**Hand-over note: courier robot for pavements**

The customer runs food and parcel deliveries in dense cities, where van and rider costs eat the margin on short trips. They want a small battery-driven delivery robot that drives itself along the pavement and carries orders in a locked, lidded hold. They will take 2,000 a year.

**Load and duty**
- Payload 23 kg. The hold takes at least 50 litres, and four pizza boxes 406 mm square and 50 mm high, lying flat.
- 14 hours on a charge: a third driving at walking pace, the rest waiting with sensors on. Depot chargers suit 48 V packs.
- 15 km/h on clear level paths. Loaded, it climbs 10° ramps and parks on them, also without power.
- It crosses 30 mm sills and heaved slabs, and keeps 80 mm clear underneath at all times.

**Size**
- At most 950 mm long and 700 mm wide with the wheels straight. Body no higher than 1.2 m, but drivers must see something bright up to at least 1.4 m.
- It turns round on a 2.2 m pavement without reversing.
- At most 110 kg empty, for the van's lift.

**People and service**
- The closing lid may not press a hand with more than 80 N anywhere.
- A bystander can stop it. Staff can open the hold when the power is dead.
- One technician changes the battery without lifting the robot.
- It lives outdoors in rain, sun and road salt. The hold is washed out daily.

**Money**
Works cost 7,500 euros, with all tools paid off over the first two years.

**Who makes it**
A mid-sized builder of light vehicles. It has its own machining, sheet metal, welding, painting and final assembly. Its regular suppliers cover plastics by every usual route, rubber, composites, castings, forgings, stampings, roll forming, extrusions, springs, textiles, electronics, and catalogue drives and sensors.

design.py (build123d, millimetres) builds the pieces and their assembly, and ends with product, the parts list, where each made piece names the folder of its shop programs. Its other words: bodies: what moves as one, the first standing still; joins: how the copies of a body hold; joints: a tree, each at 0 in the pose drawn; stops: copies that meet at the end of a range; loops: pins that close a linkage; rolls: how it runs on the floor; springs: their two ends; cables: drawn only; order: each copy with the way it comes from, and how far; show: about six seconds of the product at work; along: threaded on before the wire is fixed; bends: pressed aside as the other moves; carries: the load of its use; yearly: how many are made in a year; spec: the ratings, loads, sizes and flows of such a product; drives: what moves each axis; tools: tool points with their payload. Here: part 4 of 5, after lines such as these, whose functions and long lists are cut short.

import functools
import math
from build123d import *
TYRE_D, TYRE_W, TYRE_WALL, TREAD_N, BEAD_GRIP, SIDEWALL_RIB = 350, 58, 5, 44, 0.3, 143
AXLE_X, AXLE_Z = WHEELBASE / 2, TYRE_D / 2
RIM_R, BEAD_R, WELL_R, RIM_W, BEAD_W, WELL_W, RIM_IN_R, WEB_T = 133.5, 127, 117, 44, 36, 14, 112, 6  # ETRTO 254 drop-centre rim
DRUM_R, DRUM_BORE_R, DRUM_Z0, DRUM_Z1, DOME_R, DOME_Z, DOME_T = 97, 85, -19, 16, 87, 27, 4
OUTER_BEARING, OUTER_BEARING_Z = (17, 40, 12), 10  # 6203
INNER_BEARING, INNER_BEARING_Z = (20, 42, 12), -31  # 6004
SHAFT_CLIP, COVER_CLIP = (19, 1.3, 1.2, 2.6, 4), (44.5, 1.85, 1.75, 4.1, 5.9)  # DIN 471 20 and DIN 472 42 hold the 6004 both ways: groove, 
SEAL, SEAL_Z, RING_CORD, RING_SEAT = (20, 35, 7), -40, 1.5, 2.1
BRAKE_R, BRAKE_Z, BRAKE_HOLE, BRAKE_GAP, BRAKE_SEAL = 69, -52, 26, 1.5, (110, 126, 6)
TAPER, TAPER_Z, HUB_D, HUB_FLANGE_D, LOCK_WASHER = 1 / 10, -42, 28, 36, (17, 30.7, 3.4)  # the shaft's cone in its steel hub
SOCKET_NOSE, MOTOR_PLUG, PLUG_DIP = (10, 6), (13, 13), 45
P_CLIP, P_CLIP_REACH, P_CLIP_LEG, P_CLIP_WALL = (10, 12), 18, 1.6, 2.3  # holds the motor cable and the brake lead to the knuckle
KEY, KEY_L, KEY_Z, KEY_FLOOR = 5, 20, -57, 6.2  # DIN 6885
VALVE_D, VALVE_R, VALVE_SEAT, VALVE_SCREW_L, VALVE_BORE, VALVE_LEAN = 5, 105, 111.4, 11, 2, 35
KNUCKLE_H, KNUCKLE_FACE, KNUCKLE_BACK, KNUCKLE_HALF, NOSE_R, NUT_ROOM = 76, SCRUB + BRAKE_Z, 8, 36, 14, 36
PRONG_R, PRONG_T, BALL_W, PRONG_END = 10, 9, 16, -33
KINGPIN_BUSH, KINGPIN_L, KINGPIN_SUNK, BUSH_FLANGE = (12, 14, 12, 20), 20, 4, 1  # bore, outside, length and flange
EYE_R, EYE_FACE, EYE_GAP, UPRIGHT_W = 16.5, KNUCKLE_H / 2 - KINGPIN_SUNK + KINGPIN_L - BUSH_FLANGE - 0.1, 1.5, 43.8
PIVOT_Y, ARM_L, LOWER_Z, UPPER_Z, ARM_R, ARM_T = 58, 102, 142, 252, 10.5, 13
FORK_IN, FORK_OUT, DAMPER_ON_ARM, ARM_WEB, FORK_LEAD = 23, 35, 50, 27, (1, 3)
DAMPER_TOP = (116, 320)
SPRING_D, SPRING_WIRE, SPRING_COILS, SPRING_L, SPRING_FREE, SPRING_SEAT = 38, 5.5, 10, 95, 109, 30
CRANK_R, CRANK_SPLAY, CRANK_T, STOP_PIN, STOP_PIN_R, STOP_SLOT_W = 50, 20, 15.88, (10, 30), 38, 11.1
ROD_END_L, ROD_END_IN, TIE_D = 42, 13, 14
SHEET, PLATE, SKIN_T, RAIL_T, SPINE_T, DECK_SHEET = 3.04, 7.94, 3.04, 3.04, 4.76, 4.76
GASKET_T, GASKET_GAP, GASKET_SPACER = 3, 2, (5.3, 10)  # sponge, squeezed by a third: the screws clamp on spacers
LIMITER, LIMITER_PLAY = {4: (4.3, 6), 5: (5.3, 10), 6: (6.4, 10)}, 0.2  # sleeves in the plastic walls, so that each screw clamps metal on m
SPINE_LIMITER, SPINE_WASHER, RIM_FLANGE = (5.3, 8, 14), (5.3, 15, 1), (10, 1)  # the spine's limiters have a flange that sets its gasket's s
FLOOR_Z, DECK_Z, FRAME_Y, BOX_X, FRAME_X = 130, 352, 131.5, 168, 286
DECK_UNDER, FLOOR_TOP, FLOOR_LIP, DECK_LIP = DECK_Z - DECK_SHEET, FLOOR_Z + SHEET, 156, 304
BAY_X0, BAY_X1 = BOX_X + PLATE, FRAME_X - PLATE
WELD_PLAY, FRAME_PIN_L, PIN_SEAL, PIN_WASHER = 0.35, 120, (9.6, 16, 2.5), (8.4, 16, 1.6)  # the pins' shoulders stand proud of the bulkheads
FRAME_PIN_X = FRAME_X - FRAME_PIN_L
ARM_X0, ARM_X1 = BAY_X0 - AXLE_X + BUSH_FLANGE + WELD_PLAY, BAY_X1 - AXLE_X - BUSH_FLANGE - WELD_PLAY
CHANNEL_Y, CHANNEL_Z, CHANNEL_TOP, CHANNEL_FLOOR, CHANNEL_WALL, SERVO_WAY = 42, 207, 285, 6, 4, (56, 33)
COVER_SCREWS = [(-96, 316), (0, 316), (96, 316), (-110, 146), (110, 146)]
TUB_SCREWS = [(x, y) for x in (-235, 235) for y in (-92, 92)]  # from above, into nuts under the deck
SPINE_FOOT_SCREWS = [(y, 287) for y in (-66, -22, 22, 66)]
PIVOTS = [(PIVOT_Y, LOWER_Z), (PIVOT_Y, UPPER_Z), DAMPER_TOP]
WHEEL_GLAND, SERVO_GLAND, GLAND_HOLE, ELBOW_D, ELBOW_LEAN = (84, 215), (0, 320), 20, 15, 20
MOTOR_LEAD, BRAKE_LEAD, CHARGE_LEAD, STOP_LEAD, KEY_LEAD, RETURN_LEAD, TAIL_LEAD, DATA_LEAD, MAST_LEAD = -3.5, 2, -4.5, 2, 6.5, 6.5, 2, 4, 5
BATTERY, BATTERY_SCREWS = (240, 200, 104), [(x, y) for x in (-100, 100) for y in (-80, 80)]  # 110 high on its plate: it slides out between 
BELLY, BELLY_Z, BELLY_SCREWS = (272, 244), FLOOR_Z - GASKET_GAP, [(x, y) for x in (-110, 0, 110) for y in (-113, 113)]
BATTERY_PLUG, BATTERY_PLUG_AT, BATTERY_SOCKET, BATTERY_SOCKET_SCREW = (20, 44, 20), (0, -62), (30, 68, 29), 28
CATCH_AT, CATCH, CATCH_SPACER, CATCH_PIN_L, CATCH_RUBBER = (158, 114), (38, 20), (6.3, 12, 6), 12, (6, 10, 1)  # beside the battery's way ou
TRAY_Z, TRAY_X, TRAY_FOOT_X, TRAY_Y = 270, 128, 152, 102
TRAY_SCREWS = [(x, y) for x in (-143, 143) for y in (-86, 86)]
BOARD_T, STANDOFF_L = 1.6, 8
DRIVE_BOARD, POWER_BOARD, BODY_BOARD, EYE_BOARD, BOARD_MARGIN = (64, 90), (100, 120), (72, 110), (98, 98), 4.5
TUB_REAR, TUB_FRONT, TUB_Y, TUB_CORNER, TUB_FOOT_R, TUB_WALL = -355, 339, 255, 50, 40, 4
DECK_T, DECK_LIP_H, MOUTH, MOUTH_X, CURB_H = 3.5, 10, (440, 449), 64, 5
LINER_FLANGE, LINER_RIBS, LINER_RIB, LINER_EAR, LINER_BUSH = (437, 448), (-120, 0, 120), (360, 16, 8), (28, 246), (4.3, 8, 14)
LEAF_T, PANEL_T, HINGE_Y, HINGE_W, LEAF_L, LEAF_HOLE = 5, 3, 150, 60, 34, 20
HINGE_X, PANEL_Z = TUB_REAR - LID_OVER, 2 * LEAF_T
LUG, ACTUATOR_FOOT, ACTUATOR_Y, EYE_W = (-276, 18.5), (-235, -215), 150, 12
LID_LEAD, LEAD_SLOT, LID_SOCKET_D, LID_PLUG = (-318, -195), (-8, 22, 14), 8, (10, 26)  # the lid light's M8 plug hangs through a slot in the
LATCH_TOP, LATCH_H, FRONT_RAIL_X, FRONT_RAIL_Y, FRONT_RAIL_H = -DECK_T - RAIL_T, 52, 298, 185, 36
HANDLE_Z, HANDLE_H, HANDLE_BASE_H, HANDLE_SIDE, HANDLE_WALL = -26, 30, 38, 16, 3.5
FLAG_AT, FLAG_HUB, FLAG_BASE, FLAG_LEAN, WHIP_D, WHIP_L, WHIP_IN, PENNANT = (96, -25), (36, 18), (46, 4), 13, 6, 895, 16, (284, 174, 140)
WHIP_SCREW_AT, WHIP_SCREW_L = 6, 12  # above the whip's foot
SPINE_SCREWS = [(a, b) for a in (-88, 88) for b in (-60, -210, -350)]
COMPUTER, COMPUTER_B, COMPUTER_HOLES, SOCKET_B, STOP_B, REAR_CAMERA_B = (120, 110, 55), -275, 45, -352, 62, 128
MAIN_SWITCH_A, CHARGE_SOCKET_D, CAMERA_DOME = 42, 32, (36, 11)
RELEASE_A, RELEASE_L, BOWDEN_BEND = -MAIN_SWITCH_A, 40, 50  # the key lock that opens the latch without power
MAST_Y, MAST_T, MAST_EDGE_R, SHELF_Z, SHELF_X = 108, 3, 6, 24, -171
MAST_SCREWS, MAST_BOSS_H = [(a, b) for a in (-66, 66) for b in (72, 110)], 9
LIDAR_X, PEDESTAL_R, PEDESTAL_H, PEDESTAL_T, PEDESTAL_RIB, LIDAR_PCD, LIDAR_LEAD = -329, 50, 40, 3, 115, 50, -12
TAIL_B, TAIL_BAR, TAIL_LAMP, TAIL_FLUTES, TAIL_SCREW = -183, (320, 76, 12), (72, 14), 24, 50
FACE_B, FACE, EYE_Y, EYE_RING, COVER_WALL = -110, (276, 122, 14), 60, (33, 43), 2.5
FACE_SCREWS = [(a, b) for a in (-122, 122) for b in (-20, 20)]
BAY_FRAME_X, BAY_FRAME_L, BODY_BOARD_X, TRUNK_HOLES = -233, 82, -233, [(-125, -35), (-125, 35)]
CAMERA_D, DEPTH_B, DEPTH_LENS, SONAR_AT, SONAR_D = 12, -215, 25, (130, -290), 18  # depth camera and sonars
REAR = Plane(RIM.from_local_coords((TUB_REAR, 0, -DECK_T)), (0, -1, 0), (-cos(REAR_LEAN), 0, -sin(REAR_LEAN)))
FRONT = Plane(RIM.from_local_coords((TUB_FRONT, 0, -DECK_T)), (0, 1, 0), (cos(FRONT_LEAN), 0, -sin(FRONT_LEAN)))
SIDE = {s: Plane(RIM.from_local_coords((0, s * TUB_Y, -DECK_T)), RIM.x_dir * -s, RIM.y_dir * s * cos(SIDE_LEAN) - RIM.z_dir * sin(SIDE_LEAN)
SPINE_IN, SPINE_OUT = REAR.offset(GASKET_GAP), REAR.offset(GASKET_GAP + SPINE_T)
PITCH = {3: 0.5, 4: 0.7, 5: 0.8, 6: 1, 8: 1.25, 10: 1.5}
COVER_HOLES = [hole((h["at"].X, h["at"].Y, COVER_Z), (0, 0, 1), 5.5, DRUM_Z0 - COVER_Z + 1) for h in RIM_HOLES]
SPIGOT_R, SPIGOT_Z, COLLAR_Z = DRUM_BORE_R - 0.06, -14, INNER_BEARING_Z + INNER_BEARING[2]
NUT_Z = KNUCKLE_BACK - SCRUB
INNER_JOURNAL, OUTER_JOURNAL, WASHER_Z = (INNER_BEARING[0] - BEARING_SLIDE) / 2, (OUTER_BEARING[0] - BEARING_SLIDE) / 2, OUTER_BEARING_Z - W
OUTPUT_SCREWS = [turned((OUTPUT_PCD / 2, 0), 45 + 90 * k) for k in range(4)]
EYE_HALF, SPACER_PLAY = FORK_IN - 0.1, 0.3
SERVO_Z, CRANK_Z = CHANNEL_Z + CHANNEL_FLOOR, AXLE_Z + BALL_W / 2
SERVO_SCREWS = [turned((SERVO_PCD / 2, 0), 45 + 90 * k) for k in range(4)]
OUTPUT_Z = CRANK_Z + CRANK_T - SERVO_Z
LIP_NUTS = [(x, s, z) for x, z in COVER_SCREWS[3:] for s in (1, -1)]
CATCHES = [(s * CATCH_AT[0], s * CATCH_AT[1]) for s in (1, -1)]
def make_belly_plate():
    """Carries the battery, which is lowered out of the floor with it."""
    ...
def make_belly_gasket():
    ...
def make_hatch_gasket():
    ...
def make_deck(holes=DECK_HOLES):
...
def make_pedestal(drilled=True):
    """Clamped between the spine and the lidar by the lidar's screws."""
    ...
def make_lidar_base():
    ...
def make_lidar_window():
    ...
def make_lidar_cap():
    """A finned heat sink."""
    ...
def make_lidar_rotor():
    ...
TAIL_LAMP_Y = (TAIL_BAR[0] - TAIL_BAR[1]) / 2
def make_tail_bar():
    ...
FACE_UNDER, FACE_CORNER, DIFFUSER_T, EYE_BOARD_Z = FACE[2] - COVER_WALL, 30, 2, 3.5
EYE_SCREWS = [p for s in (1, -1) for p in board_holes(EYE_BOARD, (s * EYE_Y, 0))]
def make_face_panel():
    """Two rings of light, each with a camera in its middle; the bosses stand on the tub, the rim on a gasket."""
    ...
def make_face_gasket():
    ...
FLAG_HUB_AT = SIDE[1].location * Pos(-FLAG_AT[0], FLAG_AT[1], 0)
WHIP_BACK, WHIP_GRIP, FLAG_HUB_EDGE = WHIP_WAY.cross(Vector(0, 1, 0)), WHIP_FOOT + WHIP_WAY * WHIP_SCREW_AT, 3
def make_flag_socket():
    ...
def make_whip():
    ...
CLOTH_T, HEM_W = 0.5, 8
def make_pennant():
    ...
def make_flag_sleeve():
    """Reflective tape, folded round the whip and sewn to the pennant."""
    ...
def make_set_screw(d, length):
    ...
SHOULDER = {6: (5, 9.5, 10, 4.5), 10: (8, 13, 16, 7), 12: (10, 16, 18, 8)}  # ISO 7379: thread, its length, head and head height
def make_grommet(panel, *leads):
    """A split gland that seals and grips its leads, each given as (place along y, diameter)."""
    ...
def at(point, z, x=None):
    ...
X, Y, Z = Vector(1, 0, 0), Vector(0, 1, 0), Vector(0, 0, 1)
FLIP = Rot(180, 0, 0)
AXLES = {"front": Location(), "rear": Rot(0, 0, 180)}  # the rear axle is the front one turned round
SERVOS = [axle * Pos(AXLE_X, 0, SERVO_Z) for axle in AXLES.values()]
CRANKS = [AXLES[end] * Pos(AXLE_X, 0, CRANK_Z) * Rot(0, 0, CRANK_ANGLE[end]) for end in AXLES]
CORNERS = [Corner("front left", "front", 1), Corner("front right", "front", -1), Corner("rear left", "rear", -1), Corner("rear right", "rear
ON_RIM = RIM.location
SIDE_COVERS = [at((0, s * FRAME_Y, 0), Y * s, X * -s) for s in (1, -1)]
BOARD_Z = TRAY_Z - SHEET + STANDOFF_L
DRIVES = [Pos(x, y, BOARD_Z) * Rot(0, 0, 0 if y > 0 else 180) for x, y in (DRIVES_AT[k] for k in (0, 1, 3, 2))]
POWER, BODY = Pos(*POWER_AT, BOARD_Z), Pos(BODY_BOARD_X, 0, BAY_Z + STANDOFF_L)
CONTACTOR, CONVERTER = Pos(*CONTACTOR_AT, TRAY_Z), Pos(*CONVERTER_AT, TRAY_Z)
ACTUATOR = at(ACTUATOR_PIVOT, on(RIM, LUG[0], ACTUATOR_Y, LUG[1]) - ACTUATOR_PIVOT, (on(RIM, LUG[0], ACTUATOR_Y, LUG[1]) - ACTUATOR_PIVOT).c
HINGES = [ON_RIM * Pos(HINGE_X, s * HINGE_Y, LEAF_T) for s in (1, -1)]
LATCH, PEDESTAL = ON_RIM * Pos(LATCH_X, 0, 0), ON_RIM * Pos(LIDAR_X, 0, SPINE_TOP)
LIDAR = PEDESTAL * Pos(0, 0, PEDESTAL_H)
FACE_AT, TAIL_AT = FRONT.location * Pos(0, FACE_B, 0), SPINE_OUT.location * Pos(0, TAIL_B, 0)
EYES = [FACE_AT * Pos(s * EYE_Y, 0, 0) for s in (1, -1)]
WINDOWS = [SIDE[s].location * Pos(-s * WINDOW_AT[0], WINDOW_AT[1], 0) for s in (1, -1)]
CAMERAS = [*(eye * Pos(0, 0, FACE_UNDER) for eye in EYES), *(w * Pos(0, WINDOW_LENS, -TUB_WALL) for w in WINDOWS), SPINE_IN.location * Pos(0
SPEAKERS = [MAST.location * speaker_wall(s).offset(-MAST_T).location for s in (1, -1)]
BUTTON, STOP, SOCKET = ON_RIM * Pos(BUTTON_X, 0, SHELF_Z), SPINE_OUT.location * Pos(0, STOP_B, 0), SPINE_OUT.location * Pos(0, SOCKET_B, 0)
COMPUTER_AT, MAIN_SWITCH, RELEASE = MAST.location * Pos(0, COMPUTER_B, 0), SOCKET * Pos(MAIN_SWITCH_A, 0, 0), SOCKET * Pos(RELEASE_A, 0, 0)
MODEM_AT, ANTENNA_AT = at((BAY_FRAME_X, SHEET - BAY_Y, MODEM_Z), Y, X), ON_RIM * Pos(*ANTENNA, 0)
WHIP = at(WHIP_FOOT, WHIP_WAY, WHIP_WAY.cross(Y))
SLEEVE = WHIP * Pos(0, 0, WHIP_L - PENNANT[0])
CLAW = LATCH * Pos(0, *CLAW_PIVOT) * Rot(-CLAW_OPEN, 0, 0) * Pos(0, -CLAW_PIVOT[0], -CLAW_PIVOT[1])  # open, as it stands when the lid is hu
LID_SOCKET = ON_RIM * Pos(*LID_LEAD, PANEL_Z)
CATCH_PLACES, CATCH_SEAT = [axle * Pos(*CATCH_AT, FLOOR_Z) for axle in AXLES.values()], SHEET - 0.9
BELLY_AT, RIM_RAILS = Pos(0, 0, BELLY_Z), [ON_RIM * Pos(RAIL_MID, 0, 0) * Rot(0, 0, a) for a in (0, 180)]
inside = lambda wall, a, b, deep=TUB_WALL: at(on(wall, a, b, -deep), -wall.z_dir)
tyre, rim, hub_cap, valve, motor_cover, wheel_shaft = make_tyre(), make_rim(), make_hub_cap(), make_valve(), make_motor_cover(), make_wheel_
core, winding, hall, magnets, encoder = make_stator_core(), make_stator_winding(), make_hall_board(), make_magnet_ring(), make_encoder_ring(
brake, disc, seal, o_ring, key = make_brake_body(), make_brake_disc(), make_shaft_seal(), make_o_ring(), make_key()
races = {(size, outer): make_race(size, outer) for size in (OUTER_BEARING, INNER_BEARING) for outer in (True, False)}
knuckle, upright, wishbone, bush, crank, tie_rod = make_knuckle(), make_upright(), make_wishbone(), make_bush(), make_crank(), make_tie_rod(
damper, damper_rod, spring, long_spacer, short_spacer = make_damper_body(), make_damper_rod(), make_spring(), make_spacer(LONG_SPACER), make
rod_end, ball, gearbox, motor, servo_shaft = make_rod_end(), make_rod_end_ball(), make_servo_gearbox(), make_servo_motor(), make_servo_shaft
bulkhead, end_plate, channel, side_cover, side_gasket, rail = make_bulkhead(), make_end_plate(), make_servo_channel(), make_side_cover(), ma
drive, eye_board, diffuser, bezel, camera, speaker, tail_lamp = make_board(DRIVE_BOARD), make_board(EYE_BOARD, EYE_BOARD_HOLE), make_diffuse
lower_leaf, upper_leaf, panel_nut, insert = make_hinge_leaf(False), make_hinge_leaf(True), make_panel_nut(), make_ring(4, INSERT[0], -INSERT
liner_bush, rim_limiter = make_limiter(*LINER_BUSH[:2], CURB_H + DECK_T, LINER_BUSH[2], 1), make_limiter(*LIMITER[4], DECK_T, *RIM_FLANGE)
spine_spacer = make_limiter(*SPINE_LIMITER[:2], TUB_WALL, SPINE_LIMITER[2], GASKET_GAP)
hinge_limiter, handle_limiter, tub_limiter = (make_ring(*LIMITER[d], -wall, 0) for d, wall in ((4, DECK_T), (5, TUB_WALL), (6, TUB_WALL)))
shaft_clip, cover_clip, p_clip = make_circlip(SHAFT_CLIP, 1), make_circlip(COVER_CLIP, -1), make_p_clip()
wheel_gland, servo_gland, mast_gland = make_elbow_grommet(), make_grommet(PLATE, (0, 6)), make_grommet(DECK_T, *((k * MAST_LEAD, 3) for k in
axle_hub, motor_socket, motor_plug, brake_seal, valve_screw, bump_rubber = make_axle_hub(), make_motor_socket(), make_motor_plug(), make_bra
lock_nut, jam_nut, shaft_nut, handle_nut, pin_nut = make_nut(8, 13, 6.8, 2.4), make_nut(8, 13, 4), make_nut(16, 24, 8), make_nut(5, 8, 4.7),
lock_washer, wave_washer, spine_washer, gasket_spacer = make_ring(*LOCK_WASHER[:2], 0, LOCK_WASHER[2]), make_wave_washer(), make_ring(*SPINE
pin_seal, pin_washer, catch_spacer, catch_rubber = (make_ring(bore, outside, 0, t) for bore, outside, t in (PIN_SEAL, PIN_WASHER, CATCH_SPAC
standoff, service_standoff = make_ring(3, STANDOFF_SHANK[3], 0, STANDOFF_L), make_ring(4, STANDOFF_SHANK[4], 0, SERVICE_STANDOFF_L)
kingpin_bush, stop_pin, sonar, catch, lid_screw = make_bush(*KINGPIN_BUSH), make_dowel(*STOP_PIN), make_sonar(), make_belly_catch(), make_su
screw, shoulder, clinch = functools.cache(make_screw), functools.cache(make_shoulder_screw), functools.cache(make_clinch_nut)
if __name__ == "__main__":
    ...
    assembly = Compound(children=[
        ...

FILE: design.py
        make_deck(),  # Deck-1
        *[at((x, s * (FRAME_Y - SHEET), z), -Y * s) * clinch(4) for x, s, z in LIP_NUTS],  # Cover nut
        *[Pos(x, y, FLOOR_TOP) * clinch(5) for x, y in BELLY_SCREWS + CATCHES],  # Belly nut
        *[c.gland * wheel_gland for c in CORNERS],  # Wheel gland
        *[axle * at((BAY_X0, *SERVO_GLAND), X) * servo_gland for axle in AXLES.values()],  # Servo gland
        Pos(0, 0, DECK_Z) * make_hatch_gasket(),  # Hatch gasket-1
        *[place * Pos(x, z, 0) * gasket_spacer for place in SIDE_COVERS for x, z in COVER_SCREWS],  # Cover spacer
        *[place * side_gasket for place in SIDE_COVERS],  # Side gasket
        *[place * Pos(0, 0, GASKET_GAP) * side_cover for place in SIDE_COVERS],  # Side cover
        *[place * Pos(x, z, GASKET_GAP + SKIN_T) * screw("ISO7380", 4, 12) for place in SIDE_COVERS for x, z in COVER_SCREWS],  # Cover screw
        *[place * gearbox for place in SERVOS],  # Steering gearbox
        *[place * motor for place in SERVOS],  # Steering motor
        *[place * Pos(0, 0, SERVO_Z - CRANK_Z) * servo_shaft for place in CRANKS],  # Steering shaft
        *[place * Pos(x, y, -CHANNEL_FLOOR) * FLIP * screw("ISO7380", 5, 12) for place in SERVOS for x, y in SERVO_SCREWS],  # Servo screw
        *[place * crank for place in CRANKS],  # Crank
        *[place * Pos(-STOP_PIN_R, 0, 0) * stop_pin for place in CRANKS],  # Stop pin
        *[place * Pos(x, y, 0) * FLIP * screw("ISO4762", 5, 25) for place in CRANKS for x, y in OUTPUT_SCREWS],  # Crank screw
        *[arm * wishbone for c in CORNERS for arm in c.arms],  # Wishbone
        *[c.facing(AXLE_X + x, PIVOT_Y, z, sense) * bush for c in CORNERS for z in (LOWER_Z, UPPER_Z) for x, sense in ((ARM_X1, 1), (ARM_X0, -1))],  # Wishbone bush
        *[c.facing(FRAME_PIN_X, y, z) * shoulder(10, FRAME_PIN_L) for c in CORNERS for y, z in PIVOTS],  # Frame pin
        *[c.facing(BOX_X, y, z, -1) * pin_seal for c in CORNERS for y, z in PIVOTS],  # Pin seal ring
        *[c.facing(FRAME_PIN_X, y, z, -1) * pin_washer for c in CORNERS for y, z in PIVOTS],  # Pin washer
        *[c.facing(FRAME_PIN_X - PIN_WASHER[2], y, z, -1) * lock_nut for c in CORNERS for y, z in PIVOTS],  # Frame pin nut
        *[c.facing(AXLE_X - FORK_OUT, y, z) * shoulder(10, 2 * FORK_OUT) for c in CORNERS for y, z in c.arm_pins],  # Fork pin
        *[c.facing(AXLE_X - FORK_OUT, y, z, -1) * lock_nut for c in CORNERS for y, z in c.arm_pins],  # Fork pin nut
        *[c.damper * damper for c in CORNERS],  # Damper body
        *[c.damper * damper_rod for c in CORNERS],  # Damper rod
        *[c.damper * Pos(0, 0, SPRING_SEAT) * spring for c in CORNERS],  # Spring
        *[c.damper * Pos(0, 0, SPRING_SEAT + 4) * bump_rubber for c in CORNERS],  # Bump rubber
        *[c.facing(BAY_X0 + SPACER_PLAY, *DAMPER_TOP) * long_spacer for c in CORNERS],  # Long spacer
        *[c.facing(BAY_X1 - SPACER_PLAY, *DAMPER_TOP, -1) * short_spacer for c in CORNERS],  # Short spacer
        *[c.upright * upright for c in CORNERS],  # Upright
        *[c.facing(AXLE_X + sense * UPRIGHT_W / 2, y, z, sense) * bush for c in CORNERS for y, z in c.arm_pins[1:] for sense in (1, -1)],  # Upright bush
        *[c.upright * side * Pos(0, 0, EYE_FACE) * kingpin_bush for c in CORNERS for side in (Location(), FLIP)],  # Kingpin bush
        *[c.upright * side * Pos(0, 0, KNUCKLE_H / 2 - KINGPIN_SUNK) * shoulder(12, KINGPIN_L) for c in CORNERS for side in (Location(), FLIP)],  # Kingpin
        *[c.knuckle * knuckle for c in CORNERS],  # Knuckle
        *[c.hub * axle_hub for c in CORNERS],  # Axle hub
        *[at(c.balls[0] + c.along * (ROD_END_L - ROD_END_IN), c.along) * tie_rod for c in CORNERS],  # Tie rod
        *[end * rod_end for c in CORNERS for end in c.rod_ends],  # Rod end
        *[end * ball for c in CORNERS for end in c.rod_ends],  # Rod end ball
        *[end * at((ROD_END_L - ROD_END_IN, 0, 0), -X) * jam_nut for c in CORNERS for end in c.rod_ends],  # Jam nut
        *[at(c.balls[0] - Z * BALL_W / 2, -Z) * screw("ISO4762", 8, 30) for c in CORNERS],  # Crank pin
        *[at(c.balls[1] - Z * (BALL_W / 2 + PRONG_T), -Z) * screw("ISO7380", 8, 45) for c in CORNERS],  # Knuckle pin
        *[at(c.balls[1] + Z * (BALL_W / 2 + PRONG_T), Z) * lock_nut for c in CORNERS],  # Knuckle pin nut
        *[c.hub * wheel_shaft for c in CORNERS],  # Wheel shaft
        *[c.hub * at((KEY_FLOOR, 0, KEY_Z), X, Z) * key for c in CORNERS],  # Shaft key
        *[c.hub * Pos(0, 0, NUT_Z) * FLIP * lock_washer for c in CORNERS],  # Shaft washer
        *[c.hub * Pos(0, 0, NUT_Z - LOCK_WASHER[2]) * FLIP * shaft_nut for c in CORNERS],  # Shaft nut
        *[c.plug * motor_socket for c in CORNERS],  # Motor socket
        *[c.plug * motor_plug for c in CORNERS],  # Motor plug
        *[c.hub * Pos(0, 0, WASHER_Z) * wave_washer for c in CORNERS],  # Wave washer
        *[c.hub * core for c in CORNERS],  # Stator
        *[c.hub * side * winding for c in CORNERS for side in (Location(), FLIP)],  # Stator winding
        *[c.hub * hall for c in CORNERS],  # Stator sensor board
        *[c.wheel * magnets for c in CORNERS],  # Rotor magnets
        *[c.wheel * encoder for c in CORNERS],  # Encoder ring
        *[c.hub * Pos(0, 0, OUTER_BEARING_Z) * races[OUTER_BEARING, True] for c in CORNERS],  # Outer bearing outer
        *[c.hub * Pos(0, 0, OUTER_BEARING_Z) * races[OUTER_BEARING, False] for c in CORNERS],  # Outer bearing inner
        *[c.hub * Pos(0, 0, INNER_BEARING_Z) * races[INNER_BEARING, True] for c in CORNERS],  # Inner bearing outer
        *[c.hub * Pos(0, 0, INNER_BEARING_Z) * races[INNER_BEARING, False] for c in CORNERS],  # Inner bearing inner
        *[c.hub * Pos(0, 0, INNER_BEARING_Z - SHAFT_CLIP[2]) * shaft_clip for c in CORNERS],  # Shaft circlip
        *[c.wheel * Pos(0, 0, COLLAR_Z) * cover_clip for c in CORNERS],  # Cover circlip
        *[c.hub * Pos(0, 0, SEAL_Z + 0.3) * seal for c in CORNERS],  # Shaft seal
        *[c.hub * Pos(0, 0, DRUM_Z0 + RING_CORD * 0.42) * o_ring for c in CORNERS],  # Cover ring
        *[c.wheel * rim for c in CORNERS],  # Rim
        *[c.wheel * motor_cover for c in CORNERS],  # Motor cover
        *[c.wheel * at(h["at"], -Z) * screw("ISO7380", 5, 16) for c in CORNERS for h in COVER_HOLES],  # Motor screw
        *[c.wheel * hub_cap for c in CORNERS],  # Hub cap
        *[c.wheel * valve for c in CORNERS],  # Valve
        *[c.wheel * at((WELL_R, 0, 0), X) * valve_screw for c in CORNERS],  # Valve screw
        *[c.wheel * tyre for c in CORNERS],  # Tyre
        *[c.hub * brake for c in CORNERS[:2]],  # Brake
        *[c.hub * brake for c in CORNERS[2:]],  # Rear brake
        *[c.wheel * disc for c in CORNERS[:2]],  # Brake disc
        *[c.wheel * disc for c in CORNERS[2:]],  # Rear brake disc
        *[c.hub * brake_seal for c in CORNERS],  # Brake seal
        *[c.clip * p_clip for c in CORNERS],  # Cable clip
        *[c.knuckle * at((x * BRAKE_HOLE, KNUCKLE_BACK - P_CLIP_LEG * (x > 0 and z == c.s), z * BRAKE_HOLE), -Y) * screw("ISO4762", 5, 30) for c in CORNERS for x in (1, -1) for z in (1, -1)],  # Brake screw
        BELLY_AT * Pos(0, 0, -SHEET) * make_belly_plate(),  # Belly plate-1
        BELLY_AT * make_belly_gasket(),  # Belly gasket-1
        *[BELLY_AT * Pos(x, y, 0) * gasket_spacer for x, y in BELLY_SCREWS],  # Belly spacer
        *[BELLY_AT * Pos(x, y, -SHEET) * FLIP * screw("ISO7380", 5, 12) for x, y in BELLY_SCREWS],  # Belly screw
        BELLY_AT * make_battery(),  # Battery-1
        *[BELLY_AT * Pos(x, y, -SHEET) * FLIP * screw("ISO7380", 6, 12) for x, y in BATTERY_SCREWS],  # Battery screw
        *[place * FLIP * catch_spacer for place in CATCH_PLACES],  # Catch spacer
        *[place * Pos(0, 0, -CATCH_SPACER[2] - SHEET) * catch for place in CATCH_PLACES],  # Belly catch
        *[place * Pos(0, 0, CATCH_SEAT - CATCH_PIN_L) * catch_rubber for place in CATCH_PLACES],  # Catch rubber
        *[place * Pos(0, 0, CATCH_SEAT) * FLIP * shoulder(6, CATCH_PIN_L) for place in CATCH_PLACES],  # Catch pin
        make_tray(),  # Tray-1
        Pos(*BATTERY_PLUG_AT, TRAY_Z - SHEET) * make_battery_socket(),  # Battery socket-1
        *[Pos(x, y, TRAY_Z) * screw("ISO7380", 4, 10) for x, y in BATTERY_SOCKET_SCREWS],  # Socket screw
        *[Pos(x, y, FLOOR_TOP + SHEET) * clinch(5) for x, y in TRAY_SCREWS],  # Tray nut
        *[at((x, y, FLOOR_Z), -Z) * screw("ISO7380", 5, 10) for x, y in TRAY_SCREWS],  # Tray screw
        *[at((x, y, TRAY_Z - SHEET), -Z) * clinch(4) for x, y in UNIT_SCREWS],  # Unit nut
        *[Pos(x, y, TRAY_Z - SHEET) * standoff for x, y in TRAY_STANDOFFS],  # Standoff
        *[Pos(x, y, BAY_Z) * standoff for x, y in BAY_STANDOFFS],  # Standoff
        *[place * drive for place in DRIVES],  # Drive board
        POWER * make_board(POWER_BOARD),  # Power board-1
        BODY * make_board(BODY_BOARD),  # Body board-1
        *[Pos(x, y, BOARD_Z + BOARD_T) * screw("ISO7045", 3, 6) for x, y in TRAY_STANDOFFS],  # Board screw
        *[Pos(x, y, BAY_Z + STANDOFF_L + BOARD_T) * screw("ISO7045", 3, 6) for x, y in BAY_STANDOFFS],  # Board screw
        CONTACTOR * make_footed_unit(38, True),  # Contactor-1
        CONVERTER * make_footed_unit(26, False),  # Converter-1
        *[Pos(x, y, TRAY_Z + 3) * screw("ISO7380", 4, 10) for x, y in UNIT_SCREWS],  # Unit screw
        make_tub(),  # Tub-1
        Pos(*TRUNK_HOLES[0], TUB_FRAME_Z) * make_grommet(TUB_WALL, (CHARGE_LEAD, 6), (STOP_LEAD, 3), (KEY_LEAD, 3)),  # Charge gland-1
        Pos(*TRUNK_HOLES[1], TUB_FRAME_Z) * make_grommet(TUB_WALL, (0, 7), (RETURN_LEAD, 3)),  # Trunk gland-1
        *[Pos(x, y, TUB_FRAME_Z) * tub_limiter for x, y in TUB_SCREWS],  # Tub limiter
        make_tub_frame(),  # Tub frame-1
        make_bay_frame(),  # Bay frame-1
        *[at((x, y, DECK_UNDER), -Z) * clinch(6) for x, y in TUB_SCREWS],  # Tub nut
        *[Pos(x, y, BAY_Z + SHEET * (x < 0)) * screw("ISO7380", 6, 20) for x, y in TUB_SCREWS],  # Tub screw
        *[Pos(x, y, TUB_FRAME_Z) * service_standoff for x, y in SERVICE_SCREWS],  # Service standoff
        Pos(0, 0, SERVICE_Z - GASKET_T) * make_service_gasket(),  # Service gasket-1
        Pos(0, 0, SERVICE_Z) * make_service_cover(),  # Service cover-1
        *[Pos(x, y, SERVICE_Z + SHEET) * screw("ISO7380", 4, 10) for x, y in SERVICE_SCREWS],  # Service screw
        MODEM_AT * make_modem(),  # Modem-1
        *[at((x, -BAY_Y, z), -Y) * screw("ISO7380", 4, 8) for x, z in MODEM_SCREWS],  # Modem screw
        *[place * rail for place in RIM_RAILS],  # Rim rail
        ON_RIM * make_front_rail(),  # Front rail-1
        ON_RIM * make_hinge_rail(),  # Hinge rail-1
        *[ON_RIM * Pos(x, y, -DECK_T - RAIL_T) * FLIP * clinch(4) for x, y in DECK_SCREWS + hinge_screws(LOWER_LEAF_HOLE)],  # Rail nut
        ON_RIM * make_handle(1, 1),  # Front left handle-1
        ON_RIM * make_handle(1, -1),  # Front right handle-1
        ON_RIM * make_handle(-1, 1),  # Rear left handle-1
        ON_RIM * make_handle(-1, -1),  # Rear right handle-1
        *[wall.location * Pos(a, b, 0) * handle_limiter for pair in HANDLE_SCREWS.values() for wall, a, b in pair],  # Handle limiter
        *[inside(*where, TUB_WALL + RAIL_T) * screw("ISO7380", 5, 16) for pair in HANDLE_SCREWS.values() for where in pair],  # Handle screw
        *[wall.location * Pos(a, b, HANDLE_WALL) * Rot(0, 0, 90) * handle_nut for pair in HANDLE_SCREWS.values() for wall, a, b in pair],  # Handle nut
        FLAG_HUB_AT * make_flag_socket(),  # Flag socket-1
        *[inside(SIDE[1], a, b, TUB_WALL + RAIL_T) * screw("TAPPING", 4.8, 19) for a, b in FLAG_SCREWS],  # Flag screw
        WHIP * make_whip(),  # Whip-1
        at(WHIP_GRIP + WHIP_BACK * (WHIP_D / 2 + WHIP_SCREW_L), WHIP_BACK) * make_set_screw(4, WHIP_SCREW_L),  # Whip screw-1
        SLEEVE * make_flag_sleeve(),  # Flag sleeve-1
        SLEEVE * Pos(WHIP_D / 2 + 0.8, CLOTH_T, 0) * Rot(90, 0, 0) * make_pennant(),  # Pennant-1
        *[place * bezel for place in WINDOWS],  # Window bezel
        *[place * camera for place in CAMERAS],  # Camera
        FRONT.location * Pos(0, DEPTH_B, -TUB_WALL) * make_depth_camera(),  # Depth camera-1
        *[FRONT.location * Pos(a, b, 0) * sonar for a, b in SONARS],  # Sonar
        FACE_AT * make_face_panel(),  # Face panel-1
        FACE_AT * make_face_gasket(),  # Face gasket-1
        *[eye * Pos(0, 0, FACE_UNDER - DIFFUSER_T) * diffuser for eye in EYES],  # Eye diffuser
        *[eye * Pos(0, 0, EYE_BOARD_Z) * eye_board for eye in EYES],  # Eye board
        *[FACE_AT * Pos(a, b, EYE_BOARD_Z) * FLIP * screw("TAPPING", 2.9, 6.5) for a, b in EYE_SCREWS],  # Eye screw
        *[inside(FRONT, a, FACE_B + b) * screw("TAPPING", 3.5, 13) for a, b in FACE_SCREWS],  # Face screw
        make_liner(),  # Liner-1
        *[LINER_RIM.location * Pos(x, y, 0) * liner_bush for x, y in LINER_SCREWS],  # Liner bush
        *[LINER_RIM.location * Pos(x, y, 1) * screw("ISO7380", 4, 16) for x, y in LINER_SCREWS],  # Liner screw
        ON_RIM * make_rim_deck(),  # Rim deck-1
        *[ON_RIM * Pos(x, y, 0) * rim_limiter for x, y in RIM_SCREWS],  # Rim limiter
        *[ON_RIM * Pos(x, y, RIM_FLANGE[1]) * screw("ISO7380", 4, 12) for x, y in RIM_SCREWS],  # Rim screw
        ON_RIM * Pos(*DATA_GLAND, 0) * make_grommet(DECK_T, (DATA_LEAD, 6), (-DATA_LEAD, 5)),  # Data gland-1
        *[ON_RIM * Pos(x, y, 0) * mast_gland for x, y in MAST_GLANDS],  # Mast gland
        ON_RIM * Pos(*STOP_GLAND, 0) * make_grommet(DECK_T, (0, 3)),  # Stop gland-1
        ON_RIM * make_safety_edge(1),  # Left safety edge-1
        ON_RIM * make_safety_edge(-1),  # Right safety edge-1
        ON_RIM * make_lid_seal(),  # Lid seal-1
        ANTENNA_AT * make_antenna(),  # Antenna-1
        *[place * lower_leaf for place in HINGES],  # Lower hinge leaf
        *[place * upper_leaf for place in HINGES],  # Upper hinge leaf
        *[ON_RIM * Pos(x, y, 0) * hinge_limiter for x, y in hinge_screws(LOWER_LEAF_HOLE)],  # Hinge limiter
        *[ON_RIM * Pos(x, y, LEAF_T) * screw("ISO7380", 4, 14) for x, y in hinge_screws(LOWER_LEAF_HOLE)],  # Hinge screw
        LATCH * make_latch_case(),  # Latch-1
        CLAW * make_latch_claw(),  # Latch claw-1
        *[ON_RIM * Pos(x, y, -DECK_T) * screw("ISO7380", 4, 8) for x, y in LATCH_SCREWS],  # Latch screw
        ON_RIM * make_lid_panel(),  # Lid panel-1
        LATCH * make_striker(),  # Striker-1
        *[ON_RIM * Pos(x, y, PANEL_Z - SHEET) * FLIP * screw("TAPPING", 4.2, 13) for x, y in STRIKER_SCREWS],  # Striker screw
        *[ON_RIM * Pos(x, y, PANEL_Z) * FLIP * insert for x, y in hinge_screws(UPPER_LEAF_HOLE)],  # Lid insert
        *[ON_RIM * Pos(x, y, LEAF_T) * FLIP * lid_screw for x, y in hinge_screws(UPPER_LEAF_HOLE)],  # Lid screw
        ON_RIM * make_lid_light(),  # Lid light-1
        LID_SOCKET * make_lid_socket(),  # Lid socket-1
        LID_SOCKET * make_lid_plug(),  # Lid plug-1
        ON_RIM * make_lid(),  # Lid-1
        ACTUATOR * make_actuator_body(),  # Lid actuator-1
        ACTUATOR * make_actuator_rod(),  # Lid actuator rod-1
        at((ACTUATOR_PIVOT.X, BAY_Y, ACTUATOR_PIVOT.Z), Y) * shoulder(6, EYE_W),  # Actuator pin-1
        at((ACTUATOR_PIVOT.X, BAY_Y - SHEET, ACTUATOR_PIVOT.Z), -Y) * pin_nut,  # Pin nut-1
        ON_RIM * at((LUG[0], ACTUATOR_Y - LUG_PIN_L / 2, LUG[1]), Y) * shoulder(6, LUG_PIN_L),  # Lid pin-1
        ON_RIM * at((LUG[0], ACTUATOR_Y - LUG_PIN_L / 2, LUG[1]), -Y) * pin_nut,  # Pin nut-2
        make_spine(),  # Spine-1
        REAR.location * make_spine_gasket(),  # Spine gasket-1
        *[REAR.location * Pos(a, b, 0) * spine_spacer for a, b in SPINE_SCREWS],  # Spine spacer
        *[inside(REAR, a, b) * spine_washer for a, b in LOWER_SPINE_SCREWS],  # Spine washer
        *[inside(REAR, a, b, TUB_WALL + SPINE_WASHER[2]) * screw("ISO7380", 5, 12) for a, b in LOWER_SPINE_SCREWS],  # Spine screw
        *[inside(REAR, a, b, TUB_WALL + RAIL_T) * screw("ISO7380", 5, 14) for a, b in UPPER_SPINE_SCREWS],  # Hinge rail screw
        TAIL_AT * make_grommet(SPINE_T, (TAIL_LEAD, 3), (-TAIL_LEAD, 3)),  # Tail gland-1
        PEDESTAL * Pos(LIDAR_LEAD, 0, 0) * make_grommet(SPINE_T, (0, 6)),  # Lidar gland-1
        *[at((-FRAME_X - SPINE_T, y, z), -X) * screw("ISO7380", 6, 12) for y, z in SPINE_FOOT_SCREWS],  # Spine foot screw

        COMPUTER_AT * make_computer(),  # Computer-1
        *[SPINE_OUT.location * Pos(a, b, 0) * screw("ISO7380", 4, 10) for a, b in COMPUTER_SCREWS],  # Computer screw
        TAIL_AT * make_tail_bar(),  # Tail bar-1
        *[TAIL_AT * Pos(s * TAIL_LAMP_Y, 0, TAIL_BAR[2]) * tail_lamp for s in (1, -1)],  # Tail lamp
        *[inside(SPINE_IN, a, b, 0) * screw("TAPPING", 4.2, 13) for a, b in TAIL_SCREWS],  # Tail screw
        SOCKET * make_panel_unit(CHARGE_SOCKET_D, 3, 26),  # Charge socket-1
        SOCKET * make_charge_cap(),  # Charge cap-1
        MAIN_SWITCH * make_panel_unit(29, 4, 30),  # Main switch-1
        RELEASE * make_panel_unit(29, 4, RELEASE_L),  # Release lock-1
        SPINE_OUT.location * Pos(0, REAR_CAMERA_B, 0) * make_camera_dome(),  # Camera dome-1
        STOP * make_panel_unit(34, 10, 30, True),  # Stop button-1
        BUTTON * make_panel_unit(42, 14, 13, True),  # Lid button-1
        *[place * FLIP * Pos(0, 0, wall) * panel_nut for place, wall in ((SOCKET, SPINE_T), (STOP, SPINE_T), (MAIN_SWITCH, SPINE_T), (RELEASE, SPINE_T), (BUTTON, MAST_T))],  # Panel nut
        MAST.location * make_mast_housing(),  # Mast housing-1
        *[SPINE_OUT.location * Pos(a, b, 0) * screw("TAPPING", 4.2, 13) for a, b in MAST_SCREWS],  # Mast screw
        *[place * speaker for place in SPEAKERS],  # Speaker
        SCREEN_FACE.location * make_screen(),  # Screen-1
        PEDESTAL * make_pedestal(),  # Pedestal-1
        LIDAR * make_lidar_base(),  # Lidar base-1
        LIDAR * make_lidar_window(),  # Lidar window-1
        LIDAR * make_lidar_cap(),  # Lidar cap-1
        LIDAR * make_lidar_rotor(),  # Lidar rotor-1
        *[PEDESTAL * Pos(x, y, -SPINE_T) * FLIP * screw("ISO4762", 3, 50) for x, y in LIDAR_SCREWS],  # Lidar screw
    ])


# ================================================================ product
def made(name, material, finish, **more):
    return {name: {"folder": name.lower().replace(" ", "_"), "material": material, "finish": finish, **more}}


def bought(name, sold_as, material=None, finish=None, grams=None, **more):
    return {name: {"bought": sold_as, **{k: v for k, v in (("material", material), ("finish", finish), ("grams", grams)) if v}, **more}}


def thread(d, start, end, male=False, pitch=None):
    return {"male": male, "d": d, "pitch": pitch or PITCH[d], "from": start, "to": end}


def shoulder_screw(name, d, length, grams):
    m, run = SHOULDER[d][:2]
    return bought(name, f"shoulder screw {d} x {length}, M{m}, ISO 7379, 12.9, zinc flake", "alloy steel 12.9", "zinc steel", grams, threads=[thread(m, (0, 0, -0.5), (0, 0, -run), True)])


BLACK, WHITE, GREY, SILVER = "#141416 paint", "#f1f1ef plastic", "#8f949b plastic", "#a9abad paint"
ALU_SHEET, ALU_BAR, ALU_CAST = "aluminium 5052-H32", "aluminium 6061-T6", "aluminium A356"
HUB_MOTOR = "frameless outer-rotor hub motor 170 x 25, 20 poles, 48 V 350 W, 12 N m, Hall sensors and encoder reader"
BRAKE_UNIT = "sealed spring-applied brake {} N m, 48 V 20 W, hollow, 138 x 26, manual release, IP65"
BRAKES = {"Brake": 30, "Rear brake": 10}  # the rear wheels, which a stop unloads, must not lock first
SERVO_UNIT = "brushless servo actuator 60 mm, 48 V 100 W, planetary gearbox 160:1, 40 N m, slip clutch 70 N m, spring-applied brake, output flange with absolute encoder, CAN, safe torque off, IP66"
DAMPER_UNIT = (f"hydraulic coil-over damper 178 mm, stroke 22, bushed eyes 10 x 46, bump rubber, with progressive spring {SPRING_WIRE} x {SPRING_D}, {SPRING_COILS} coils, free length {SPRING_FREE}, "
               "23 N/mm up to 325 N, then 75 N/mm")
ROD_END = "rod end M8, male, bore 8, extended ball 16, sealed"
LIDAR_UNIT = "spinning lidar 87 mm with brushless motor, 360 deg, 24 V 16 W, Ethernet, IP68"
ACTUATOR_UNIT = f"electric linear actuator 24 V, 250 N push and pull, 30 mm/s, stroke {ACTUATOR_STROKE:.0f}, self-locking, slip clutch, end switches, end stops for 1500 N, IP66"
LATCH_UNIT = "servo-driven rotary latch 24 V 6 W, 0.9 N m, with closed switch and manual release by Bowden cable, IP67"
HINGE_UNIT = f"bushed stainless flush hinge {HINGE_W} x {LEAF_L} x {LEAF_T}, with a fixed, peened pin {HINGE_PIN_D}"
MOTOR_CONNECTOR = "sealed hub motor connector 13 mm, 3 x 25 A and 8 signal contacts, keyed, screw-locked, IP67, {}"
BUSH = "flanged plain bush 10 x 12 x 10, flange 18, plastic"
# Every machine screw without a lock nut is set with threadlocker, which also seals those that pass an outer wall
SCREWS = {"ISO7380 M4x8": ["Modem screw", "Latch screw"], "ISO7380 M4x10": ["Unit screw", "Computer screw", "Socket screw", "Service screw"], "ISO7380 M4x12": ["Cover screw", "Rim screw"],
          "ISO7380 M4x14": ["Hinge screw"], "ISO7380 M4x16": ["Liner screw"], "ISO10642 M4x12": ["Lid screw"], "INSERT M4x8": ["Lid insert"], "ISO4762 M5x25": ["Crank screw"], "ISO2338 10x30": ["Stop pin"],
          "ISO7380 M5x10": ["Tray screw"], "ISO7380 M5x12": ["Servo screw", "Spine screw", "Belly screw"], "ISO7380 M5x14": ["Hinge rail screw"], "ISO7380 M5x16": ["Motor screw", "Handle screw"],
          "ISO7380 M6x12": ["Battery screw", "Spine foot screw"], "ISO7380 M6x20": ["Tub screw"], "ISO7380 M8x45": ["Knuckle pin"], "ISO4762 M8x30": ["Crank pin"],
          "ISO4762 M5x30": ["Brake screw"], "ISO4762 M3x50": ["Lidar screw"], "ISO7045 M3x6": ["Board screw"], f"ISO4026 M4x{WHIP_SCREW_L}": ["Whip screw"],
          "TAPPING 4.8x19": ["Flag screw"], "TAPPING 2.9x6.5": ["Eye screw"], "TAPPING 3.5x13": ["Face screw"], "TAPPING 4.2x13": ["Tail screw", "Mast screw", "Striker screw"],
          "ISO4032 M5": ["Handle nut"], "ISO7040 M5": ["Pin nut"], "ISO7040 M8": ["Frame pin nut", "Fork pin nut", "Knuckle pin nut"], "ISO4035 M8": ["Jam nut"], "ISO4035 M16x1.5": ["Shaft nut"],
          "ISO7089 M8": ["Pin washer"], "CLINCH M4": ["Cover nut", "Unit nut", "Rail nut"], "CLINCH M5": ["Belly nut", "Tray nut"], "CLINCH M6": ["Tub nut"], "STANDOFF M3x8": ["Standoff"],
          "STANDOFF M4x10": ["Service standoff"], "BEARING 6203": ["Outer bearing outer", "Outer bearing inner"], "BEARING 6004": ["Inner bearing outer", "Inner bearing inner"]}
GLAND_LEADS = {"Servo": ("6", 8), "Trunk": ("7 and 3", 4), "Charge": ("6, 3 and 3", 4), "Tail": ("3 and 3", 5), "Lidar": ("6", 5),
               "Data": ("6 and 5", 3.5), "Mast": ("3, 3 and 3", 3.5), "Stop": ("3", 3.5)}
HANDLES = ["Front left handle", "Front right handle", "Rear left handle", "Rear right handle"]
panel_thread = lambda length: [thread(22, (0, 0, 0), (0, 0, -length), True, 1)]
PIECES = [
    *(made(name, ALU_SHEET, BLACK) for name in ("Floor", "Deck", "Bulkhead", "End plate", "Side cover", "Belly plate", "Belly catch")), made("Servo channel", "aluminium 6063-T6", BLACK),
    *(made(name, ALU_SHEET, "aluminium") for name in ("Tray", "Tub frame", "Bay frame", "Rim rail", "Front rail", "Hinge rail", "Service cover")), made("Spine", ALU_SHEET, SILVER), made("Striker", "stainless steel 304", "stainless steel"),
    *(made(f"{name} gasket", "foam", "black rubber") for name in ("Side", "Spine", "Belly", "Hatch", "Face", "Service")),  # closed-cell EPDM sponge
    *(made(name, ALU_BAR, "black anodised aluminium") for name in ("Wishbone", "Upright", "Knuckle", "Crank", "Tie rod", "Long spacer", "Short spacer")),
    made("Rim", ALU_CAST, BLACK), made("Motor cover", ALU_CAST, BLACK), made("Wheel shaft", "alloy steel 42CrMo4", "zinc steel"), made("Axle hub", "steel C45", "zinc steel"),
    made("Hub cap", "ASA", "#17181a plastic"), *(made(name, "ASA", WHITE) for name in ("Tub", "Lid panel", "Rim deck")), made("Liner", "foam", "#3a3b3d plastic"),
    made("Lid", "PC", WHITE),  # opal, UV-stabilised
    *(made(name, "PA6-GF30", GREY) for name in HANDLES), made("Mast housing", "ASA", "#1b1c20 plastic"), made("Pedestal", "aluminium A380", SILVER), made("Tail bar", "ASA", "#a9abad plastic"),
    made("Face panel", "PC", "#101012 plastic"), made("Window bezel", "PC", "#101012 plastic"), made("Eye diffuser", "acrylic", "white plastic"),
    made("Flag socket", "acetal (POM)", WHITE), made("Pennant", "fabric", "#e8500f fabric"),
    *(made(name, "FR4", "green") for name in ("Drive board", "Power board", "Body board", "Eye board")),
    *(bought(name, sold_as) for sold_as, names in SCREWS.items() for name in names),
    shoulder_screw("Frame pin", 10, FRAME_PIN_L, 88), shoulder_screw("Fork pin", 10, 2 * FORK_OUT, 57), shoulder_screw("Kingpin", 12, KINGPIN_L, 40),
    shoulder_screw("Actuator pin", 6, EYE_W, 6), shoulder_screw("Lid pin", 6, LUG_PIN_L, 8), shoulder_screw("Catch pin", 6, CATCH_PIN_L, 6),
    *(bought(f"{name} spacer", f"aluminium round spacer M5 x {GASKET_GAP}, plain, outside {GASKET_SPACER[1]}", "aluminium", "aluminium", 0.3) for name in ("Cover", "Belly")),
    bought("Spine spacer", f"flanged compression limiter M5, {SPINE_LIMITER[1]} x {TUB_WALL}, flange {SPINE_LIMITER[2]} x {GASKET_GAP}", "aluminium", "aluminium", 1),
    bought("Spine washer", "large washer ISO7093 M5, 15 x 1", "mild steel", "zinc steel", 1.2),
    bought("Rim limiter", f"flanged compression limiter M4, {LIMITER[4][1]} x {DECK_T}, flange {RIM_FLANGE[0]}", "stainless steel 304", "stainless steel", 0.9),
    *(bought(f"{name} limiter", f"compression limiter M{d}, {LIMITER[d][1]} x {wall}", "stainless steel 304", "stainless steel", grams)
      for name, d, wall, grams in (("Hinge", 4, DECK_T, 0.4), ("Handle", 5, TUB_WALL, 1.8), ("Tub", 6, TUB_WALL, 1.5))),
    bought("Shaft circlip", "retaining ring for a 20 mm shaft, DIN 471, 1.2 thick", "spring steel", "blackened spring steel", 1.3),
    bought("Cover circlip", "retaining ring for a 42 mm bore, DIN 472, 1.75 thick", "spring steel", "blackened spring steel", 5.4),
    bought("Cable clip", f"P-clip {P_CLIP[0]} mm, band {P_CLIP[1]} wide, long leg, rubber-lined steel, M5", "zinc steel", "black rubber", 7),
    bought("Wheel gland", f"split right-angle grommet with strain-relief boot for a {GLAND_HOLE} mm hole, cables of 7 and 3 mm, 8 mm panel", "rubber EPDM", "black rubber", 8),
    *(bought(name, BUSH, "filled pa6 with solid lubricant", "dark grey plastic", 0.7) for name in ("Wishbone bush", "Upright bush")),
    bought("Kingpin bush", "flanged composite bush 12 x 14 x 12, flange 20", "steel backed PTFE", "zinc steel", 5),
    bought("Shaft washer", "wedge-locking washer pair M16, 17 x 30.7 x 3.4", "hardened steel", "zinc steel", 13), bought("Wave washer", "wave spring washer 17 x 24 x 0.25, for 17 mm shaft, 30 N", "spring steel", "steel", 0.43, flexible=True),
    bought("Catch spacer", "aluminium round spacer M6 x 6, plain, outside 12", "aluminium", "aluminium", 1.3), bought("Catch rubber", "rubber washer 6 x 10 x 1", "rubber EPDM", "black rubber", 0.06),
    bought("Liner bush", f"flanged compression limiter M4, {LINER_BUSH[1]} x {CURB_H + DECK_T}, flange {LINER_BUSH[2]}", "aluminium", "aluminium", 1.2),
    *(bought(f"{name} gland", f"split sealing grommet for a {GLAND_HOLE} mm hole, cables of {leads} mm, {panel} mm panel", "rubber EPDM", "black rubber", 3.5) for name, (leads, panel) in GLAND_LEADS.items()),
    bought("Pin seal ring", "rubber sealing washer 9.6 x 16 x 2.5", "rubber EPDM", "black rubber", 0.4), bought("Brake seal", "V-ring face seal for a 110 mm seat, 7 x 7.5, nbr", "rubber NBR", "black rubber", 14),
    bought("Motor socket", MOTOR_CONNECTOR.format("socket for potting"), "PA6-GF30 V0", "black plastic", 2, threads=[thread(SOCKET_NOSE[0], (0, 0, -SOCKET_NOSE[1]), (0, 0, 0), True, 0.75)]),
    bought("Motor plug", MOTOR_CONNECTOR.format("angled plug"), "PA6-GF30 V0", "black plastic", 4, threads=[thread(SOCKET_NOSE[0], (0, 0, -1), (0, 0, -SOCKET_NOSE[1]), pitch=0.75)]),
    bought("Lid socket", "snap-in sealed M8 panel socket, 2 poles, 24 V 3 A, with leads", "PA6-GF30 V0", "black plastic", 2, threads=[thread(LID_SOCKET_D, (0, 0, -8), (0, 0, -2), True, 1)]),
    bought("Lid plug", "sealed M8 plug, 2 poles, moulded on a flexing lead", "PA6-GF30 V0", "black plastic", 4, threads=[thread(LID_SOCKET_D, (0, 0, -2.5), (0, 0, -8), pitch=1)]),
    bought("Shaft key", f"parallel key {KEY} x {KEY} x {KEY_L}, DIN 6885 A", "steel C45", "steel", 3.7), bought("Shaft seal", "rotary shaft seal 20 x 35 x 7, type A, nbr", "rubber NBR", "black rubber", 10),
    bought("Cover ring", "ORING 170x1.5", "rubber NBR", "black rubber"),
    bought("Valve", "angled tyre valve, brass, M5 inside", "brass", "brass", 9, threads=[thread(VALVE_D, (VALVE_SEAT, 0, 0), (VALVE_SEAT - 8, 0, 0))]),
    bought("Valve screw", f"hollow valve screw M5 x {VALVE_SCREW_L} with bonded seal", "brass", "brass", 3, threads=[thread(VALVE_D, (0, 0, 0), (0, 0, -VALVE_SCREW_L), True)]),
    bought("Tyre", f"tubeless pneumatic tyre 60/80-10, {TYRE_D} across and {TYRE_W} wide on a 36 mm rim, 60 kg", "rubber NR", "#232426 rubber", 850),
    bought("Stator", HUB_MOTOR, "laminated silicon steel", "steel", 1750), bought("Stator winding", HUB_MOTOR, "copper", "copper", 320), bought("Stator sensor board", HUB_MOTOR, "glass-epoxy board", "green", 14),
    bought("Rotor magnets", HUB_MOTOR, "steel ring with neodymium magnets", "nickel", 660), bought("Encoder ring", "multipole ferrite encoder ring 68 x 56 x 5", "ferrite", "black", 21),
    *(bought(name, BRAKE_UNIT.format(torque), "mild steel S235", "blackened steel", 1550, threads=[thread(5, (x * BRAKE_HOLE, y * BRAKE_HOLE, BRAKE_Z), (x * BRAKE_HOLE, y * BRAKE_HOLE, BRAKE_Z + 12)) for x in (1, -1) for y in (1, -1)])
      for name, torque in BRAKES.items()),
    *(bought(f"{name} disc", BRAKE_UNIT.format(torque), "steel hub, aluminium disc with linings", "black linings", 110) for name, torque in BRAKES.items()),
    bought("Damper body", DAMPER_UNIT, "aluminium", "aluminium", 130), bought("Damper rod", DAMPER_UNIT, "steel", "chrome", 140), bought("Spring", DAMPER_UNIT, "spring steel", BLACK, 230),
    bought("Bump rubber", DAMPER_UNIT, "cellular polyurethane foam rubber", "black rubber", 6),
    bought("Rod end", ROD_END, "stainless steel", "stainless steel", 26, threads=[thread(8, (ROD_END_L, 0, 0), (17, 0, 0), True)]), bought("Rod end ball", ROD_END, "bearing steel", "chrome", 11),
    bought("Steering gearbox", SERVO_UNIT, "steel", "blackened steel", 1000, threads=[thread(5, (x, y, 0), (x, y, 10)) for x, y in SERVO_SCREWS]), bought("Steering motor", SERVO_UNIT, "aluminium, copper and steel", BLACK, 900),
    bought("Steering shaft", SERVO_UNIT, "steel C45", "steel", 330, threads=[thread(5, (x, y, OUTPUT_Z), (x, y, OUTPUT_Z + 12)) for x, y in OUTPUT_SCREWS]),
    bought("Battery", "lithium-ion battery 48 V 35 Ah, 1680 Wh, 120 A peak, with protection, thermistor, fuse, CAN, keyed output, separate charge port and sunk blind-mate contacts, in an aluminium case, IP67", "aluminium case", "dark grey paint", 11000, threads=[thread(6, (x, y, 0), (x, y, 12)) for x, y in BATTERY_SCREWS]),
    bought("Contactor", "sealed DC contactor 48 V 100 A, coil 48 V 3 W", "PBT-GF30 V0", "black plastic", 130), bought("Converter", "DC-DC converter 48 V to 24 V, 150 W, potted", "aluminium", "aluminium", 110),
    bought("Computer", "sealed GPU computer 24 V 40 W, with camera inputs, inertial unit and cold plate", "aluminium", "black anodised aluminium", 950, threads=[thread(4, (a, b - COMPUTER_B, 0), (a, b - COMPUTER_B, 8)) for a, b in COMPUTER_SCREWS]),
    bought("Modem", "cellular and satellite-positioning modem 24 V 5 W", "aluminium", "dark grey paint", 220, threads=[thread(4, (0, z - MODEM_Z, 0), (0, z - MODEM_Z, 8)) for _, z in MODEM_SCREWS]),
    bought("Antenna", "combined cellular and positioning antenna 64 x 15, self-adhesive", "ASA", "black plastic", 60),
    bought("Camera", "sealed camera module 20 x 20, 12 mm lens, 12 V 1 W over coax, self-adhesive gasket", "aluminium and glass", "black glass", 9),
    bought("Depth camera", "stereo depth camera 90 x 25 x 14, USB, 5 V 2 W, self-adhesive gasket", "aluminium and glass", "black glass", 60),
    bought("Sonar", "snap-in ultrasonic distance sensor 18 mm, 24 V 0.5 W, IP67", "PBT-GF30", "black plastic", 6),
    bought("Battery socket", "floating blind-mate battery socket 60 V 60 A, with a 15 A charge contact, 5 pilot contacts and leads", "PA6-GF30 V0", "black plastic", 90,
           threads=[thread(4, (0, s * BATTERY_SOCKET_SCREW, 0), (0, s * BATTERY_SOCKET_SCREW, -9)) for s in (1, -1)]),
    bought("Main switch", "flat key switch 22 mm, 48 V 1 A, IP67", "stainless steel", "stainless steel", 40, threads=panel_thread(30)),
    bought("Release lock", "key lock 22 mm with spring return, for a Bowden release cable, pull 15 mm, IP67", "stainless steel", "stainless steel", 70, threads=panel_thread(RELEASE_L)),
    *(bought(f"{side} safety edge", f"miniature safety edge 4 x 7, 385 long, 8k2 end resistor, self-adhesive, lead to the {side.lower()}, IP67", "TPE", "white plastic", 10) for side in ("Left", "Right")),
    bought("Charge cap", "tethered sealing cap for a 32 mm socket", "rubber EPDM", "black rubber", 5), bought("Camera dome", "smoked camera dome 36 x 11, self-adhesive", "PC", "#101012 plastic", 3),
    bought("Speaker", "waterproof loudspeaker 56 x 16, 8 ohm, 2 W", "zinc steel", "black", 42), bought("Screen", "bonded 8 inch touch display 196 x 112, 5 V 4 W", "glass", "#07080b glass", 190),
    bought("Tail lamp", "round LED tail lamp 72 mm, red, 24 V 2 W", "PC", "#e0141e plastic", 45), bought("Lid light", "side-lit LED strip 24 V 6 W, self-adhesive", "silicone", "white silicone", 60),
    bought("Charge socket", "sealed panel socket 22 mm, 2 poles of 60 V 15 A and 2 pilot poles", "PA6-GF30 V0", "black plastic", 22, threads=panel_thread(26)),
    bought("Stop button", "domed latching stop switch 22 mm, 2 NC, 48 V 3 A, IP67", "PA6-GF30 V0", "#c0281e plastic", 30, threads=panel_thread(30)),
    bought("Lid button", "domed push button 22 mm, 24 V, IP67", "PC", "#101012 plastic", 20, threads=panel_thread(13)),
    bought("Panel nut", "panel nut M22 x 1", "stainless steel 304", "stainless steel", 4, threads=[thread(22, (0, 0, 0), (0, 0, 3), pitch=1)]),
    bought("Lidar base", LIDAR_UNIT, "aluminium", "aluminium", 110, threads=[thread(3, (x, y, 0), (x, y, 6)) for x, y in LIDAR_SCREWS]), bought("Lidar window", LIDAR_UNIT, "PC", "#0b0908 plastic", 25),
    bought("Lidar cap", LIDAR_UNIT, "aluminium", "aluminium", 150), bought("Lidar rotor", LIDAR_UNIT, "aluminium and glass", "black", 140),
    bought("Lid actuator", ACTUATOR_UNIT, "aluminium", "aluminium", 230), bought("Lid actuator rod", ACTUATOR_UNIT, "stainless steel", "stainless steel", 55),
    bought("Latch", LATCH_UNIT, "zinc steel", "zinc steel", 140, threads=[thread(4, (0, y, LATCH_TOP), (0, y, LATCH_TOP - 7.5)) for _, y in LATCH_SCREWS]), bought("Latch claw", LATCH_UNIT, "stainless steel", "stainless steel", 10),
    bought("Lower hinge leaf", HINGE_UNIT, "stainless steel 316", "stainless steel", 70),
    bought("Upper hinge leaf", HINGE_UNIT, "stainless steel 316", "stainless steel", 38),
    bought("Lid seal", "soft hollow EPDM sponge D seal 10 x 7, 60 N/m at 2 mm, self-adhesive", "foam", "black rubber", 28), bought("Whip", f"glass-fibre rod {WHIP_D} x {WHIP_L}", "glass fibre", "white plastic", 48),
    bought("Flag sleeve", "reflective sleeve tape 40 mm", "fabric", "#f08a4b fabric", 6),
]


def copies(name, first, last=None):
    return [f"{name}-{k}" for k in range(first, (last or first) + 1)]


def put(names, come=Z, travel=60, **more):
    return {"put": [names] if isinstance(names, str) else names, "from": tuple(come), "travel": travel, **more}


def moved(names, *path):
    return {"put": [names] if isinstance(names, str) else names, "path": [tuple(p) for p in path]}


def group(name, first, *steps):
    return {"group": name, "steps": [{"put": [first] if isinstance(first, str) else first}, *steps]}


def hinge(name, base, moves, point, axis, **more):
    return {"name": name, "type": "hinge", "on": base, "moves": moves, "at": tuple(point), "axis": tuple(axis), **more}
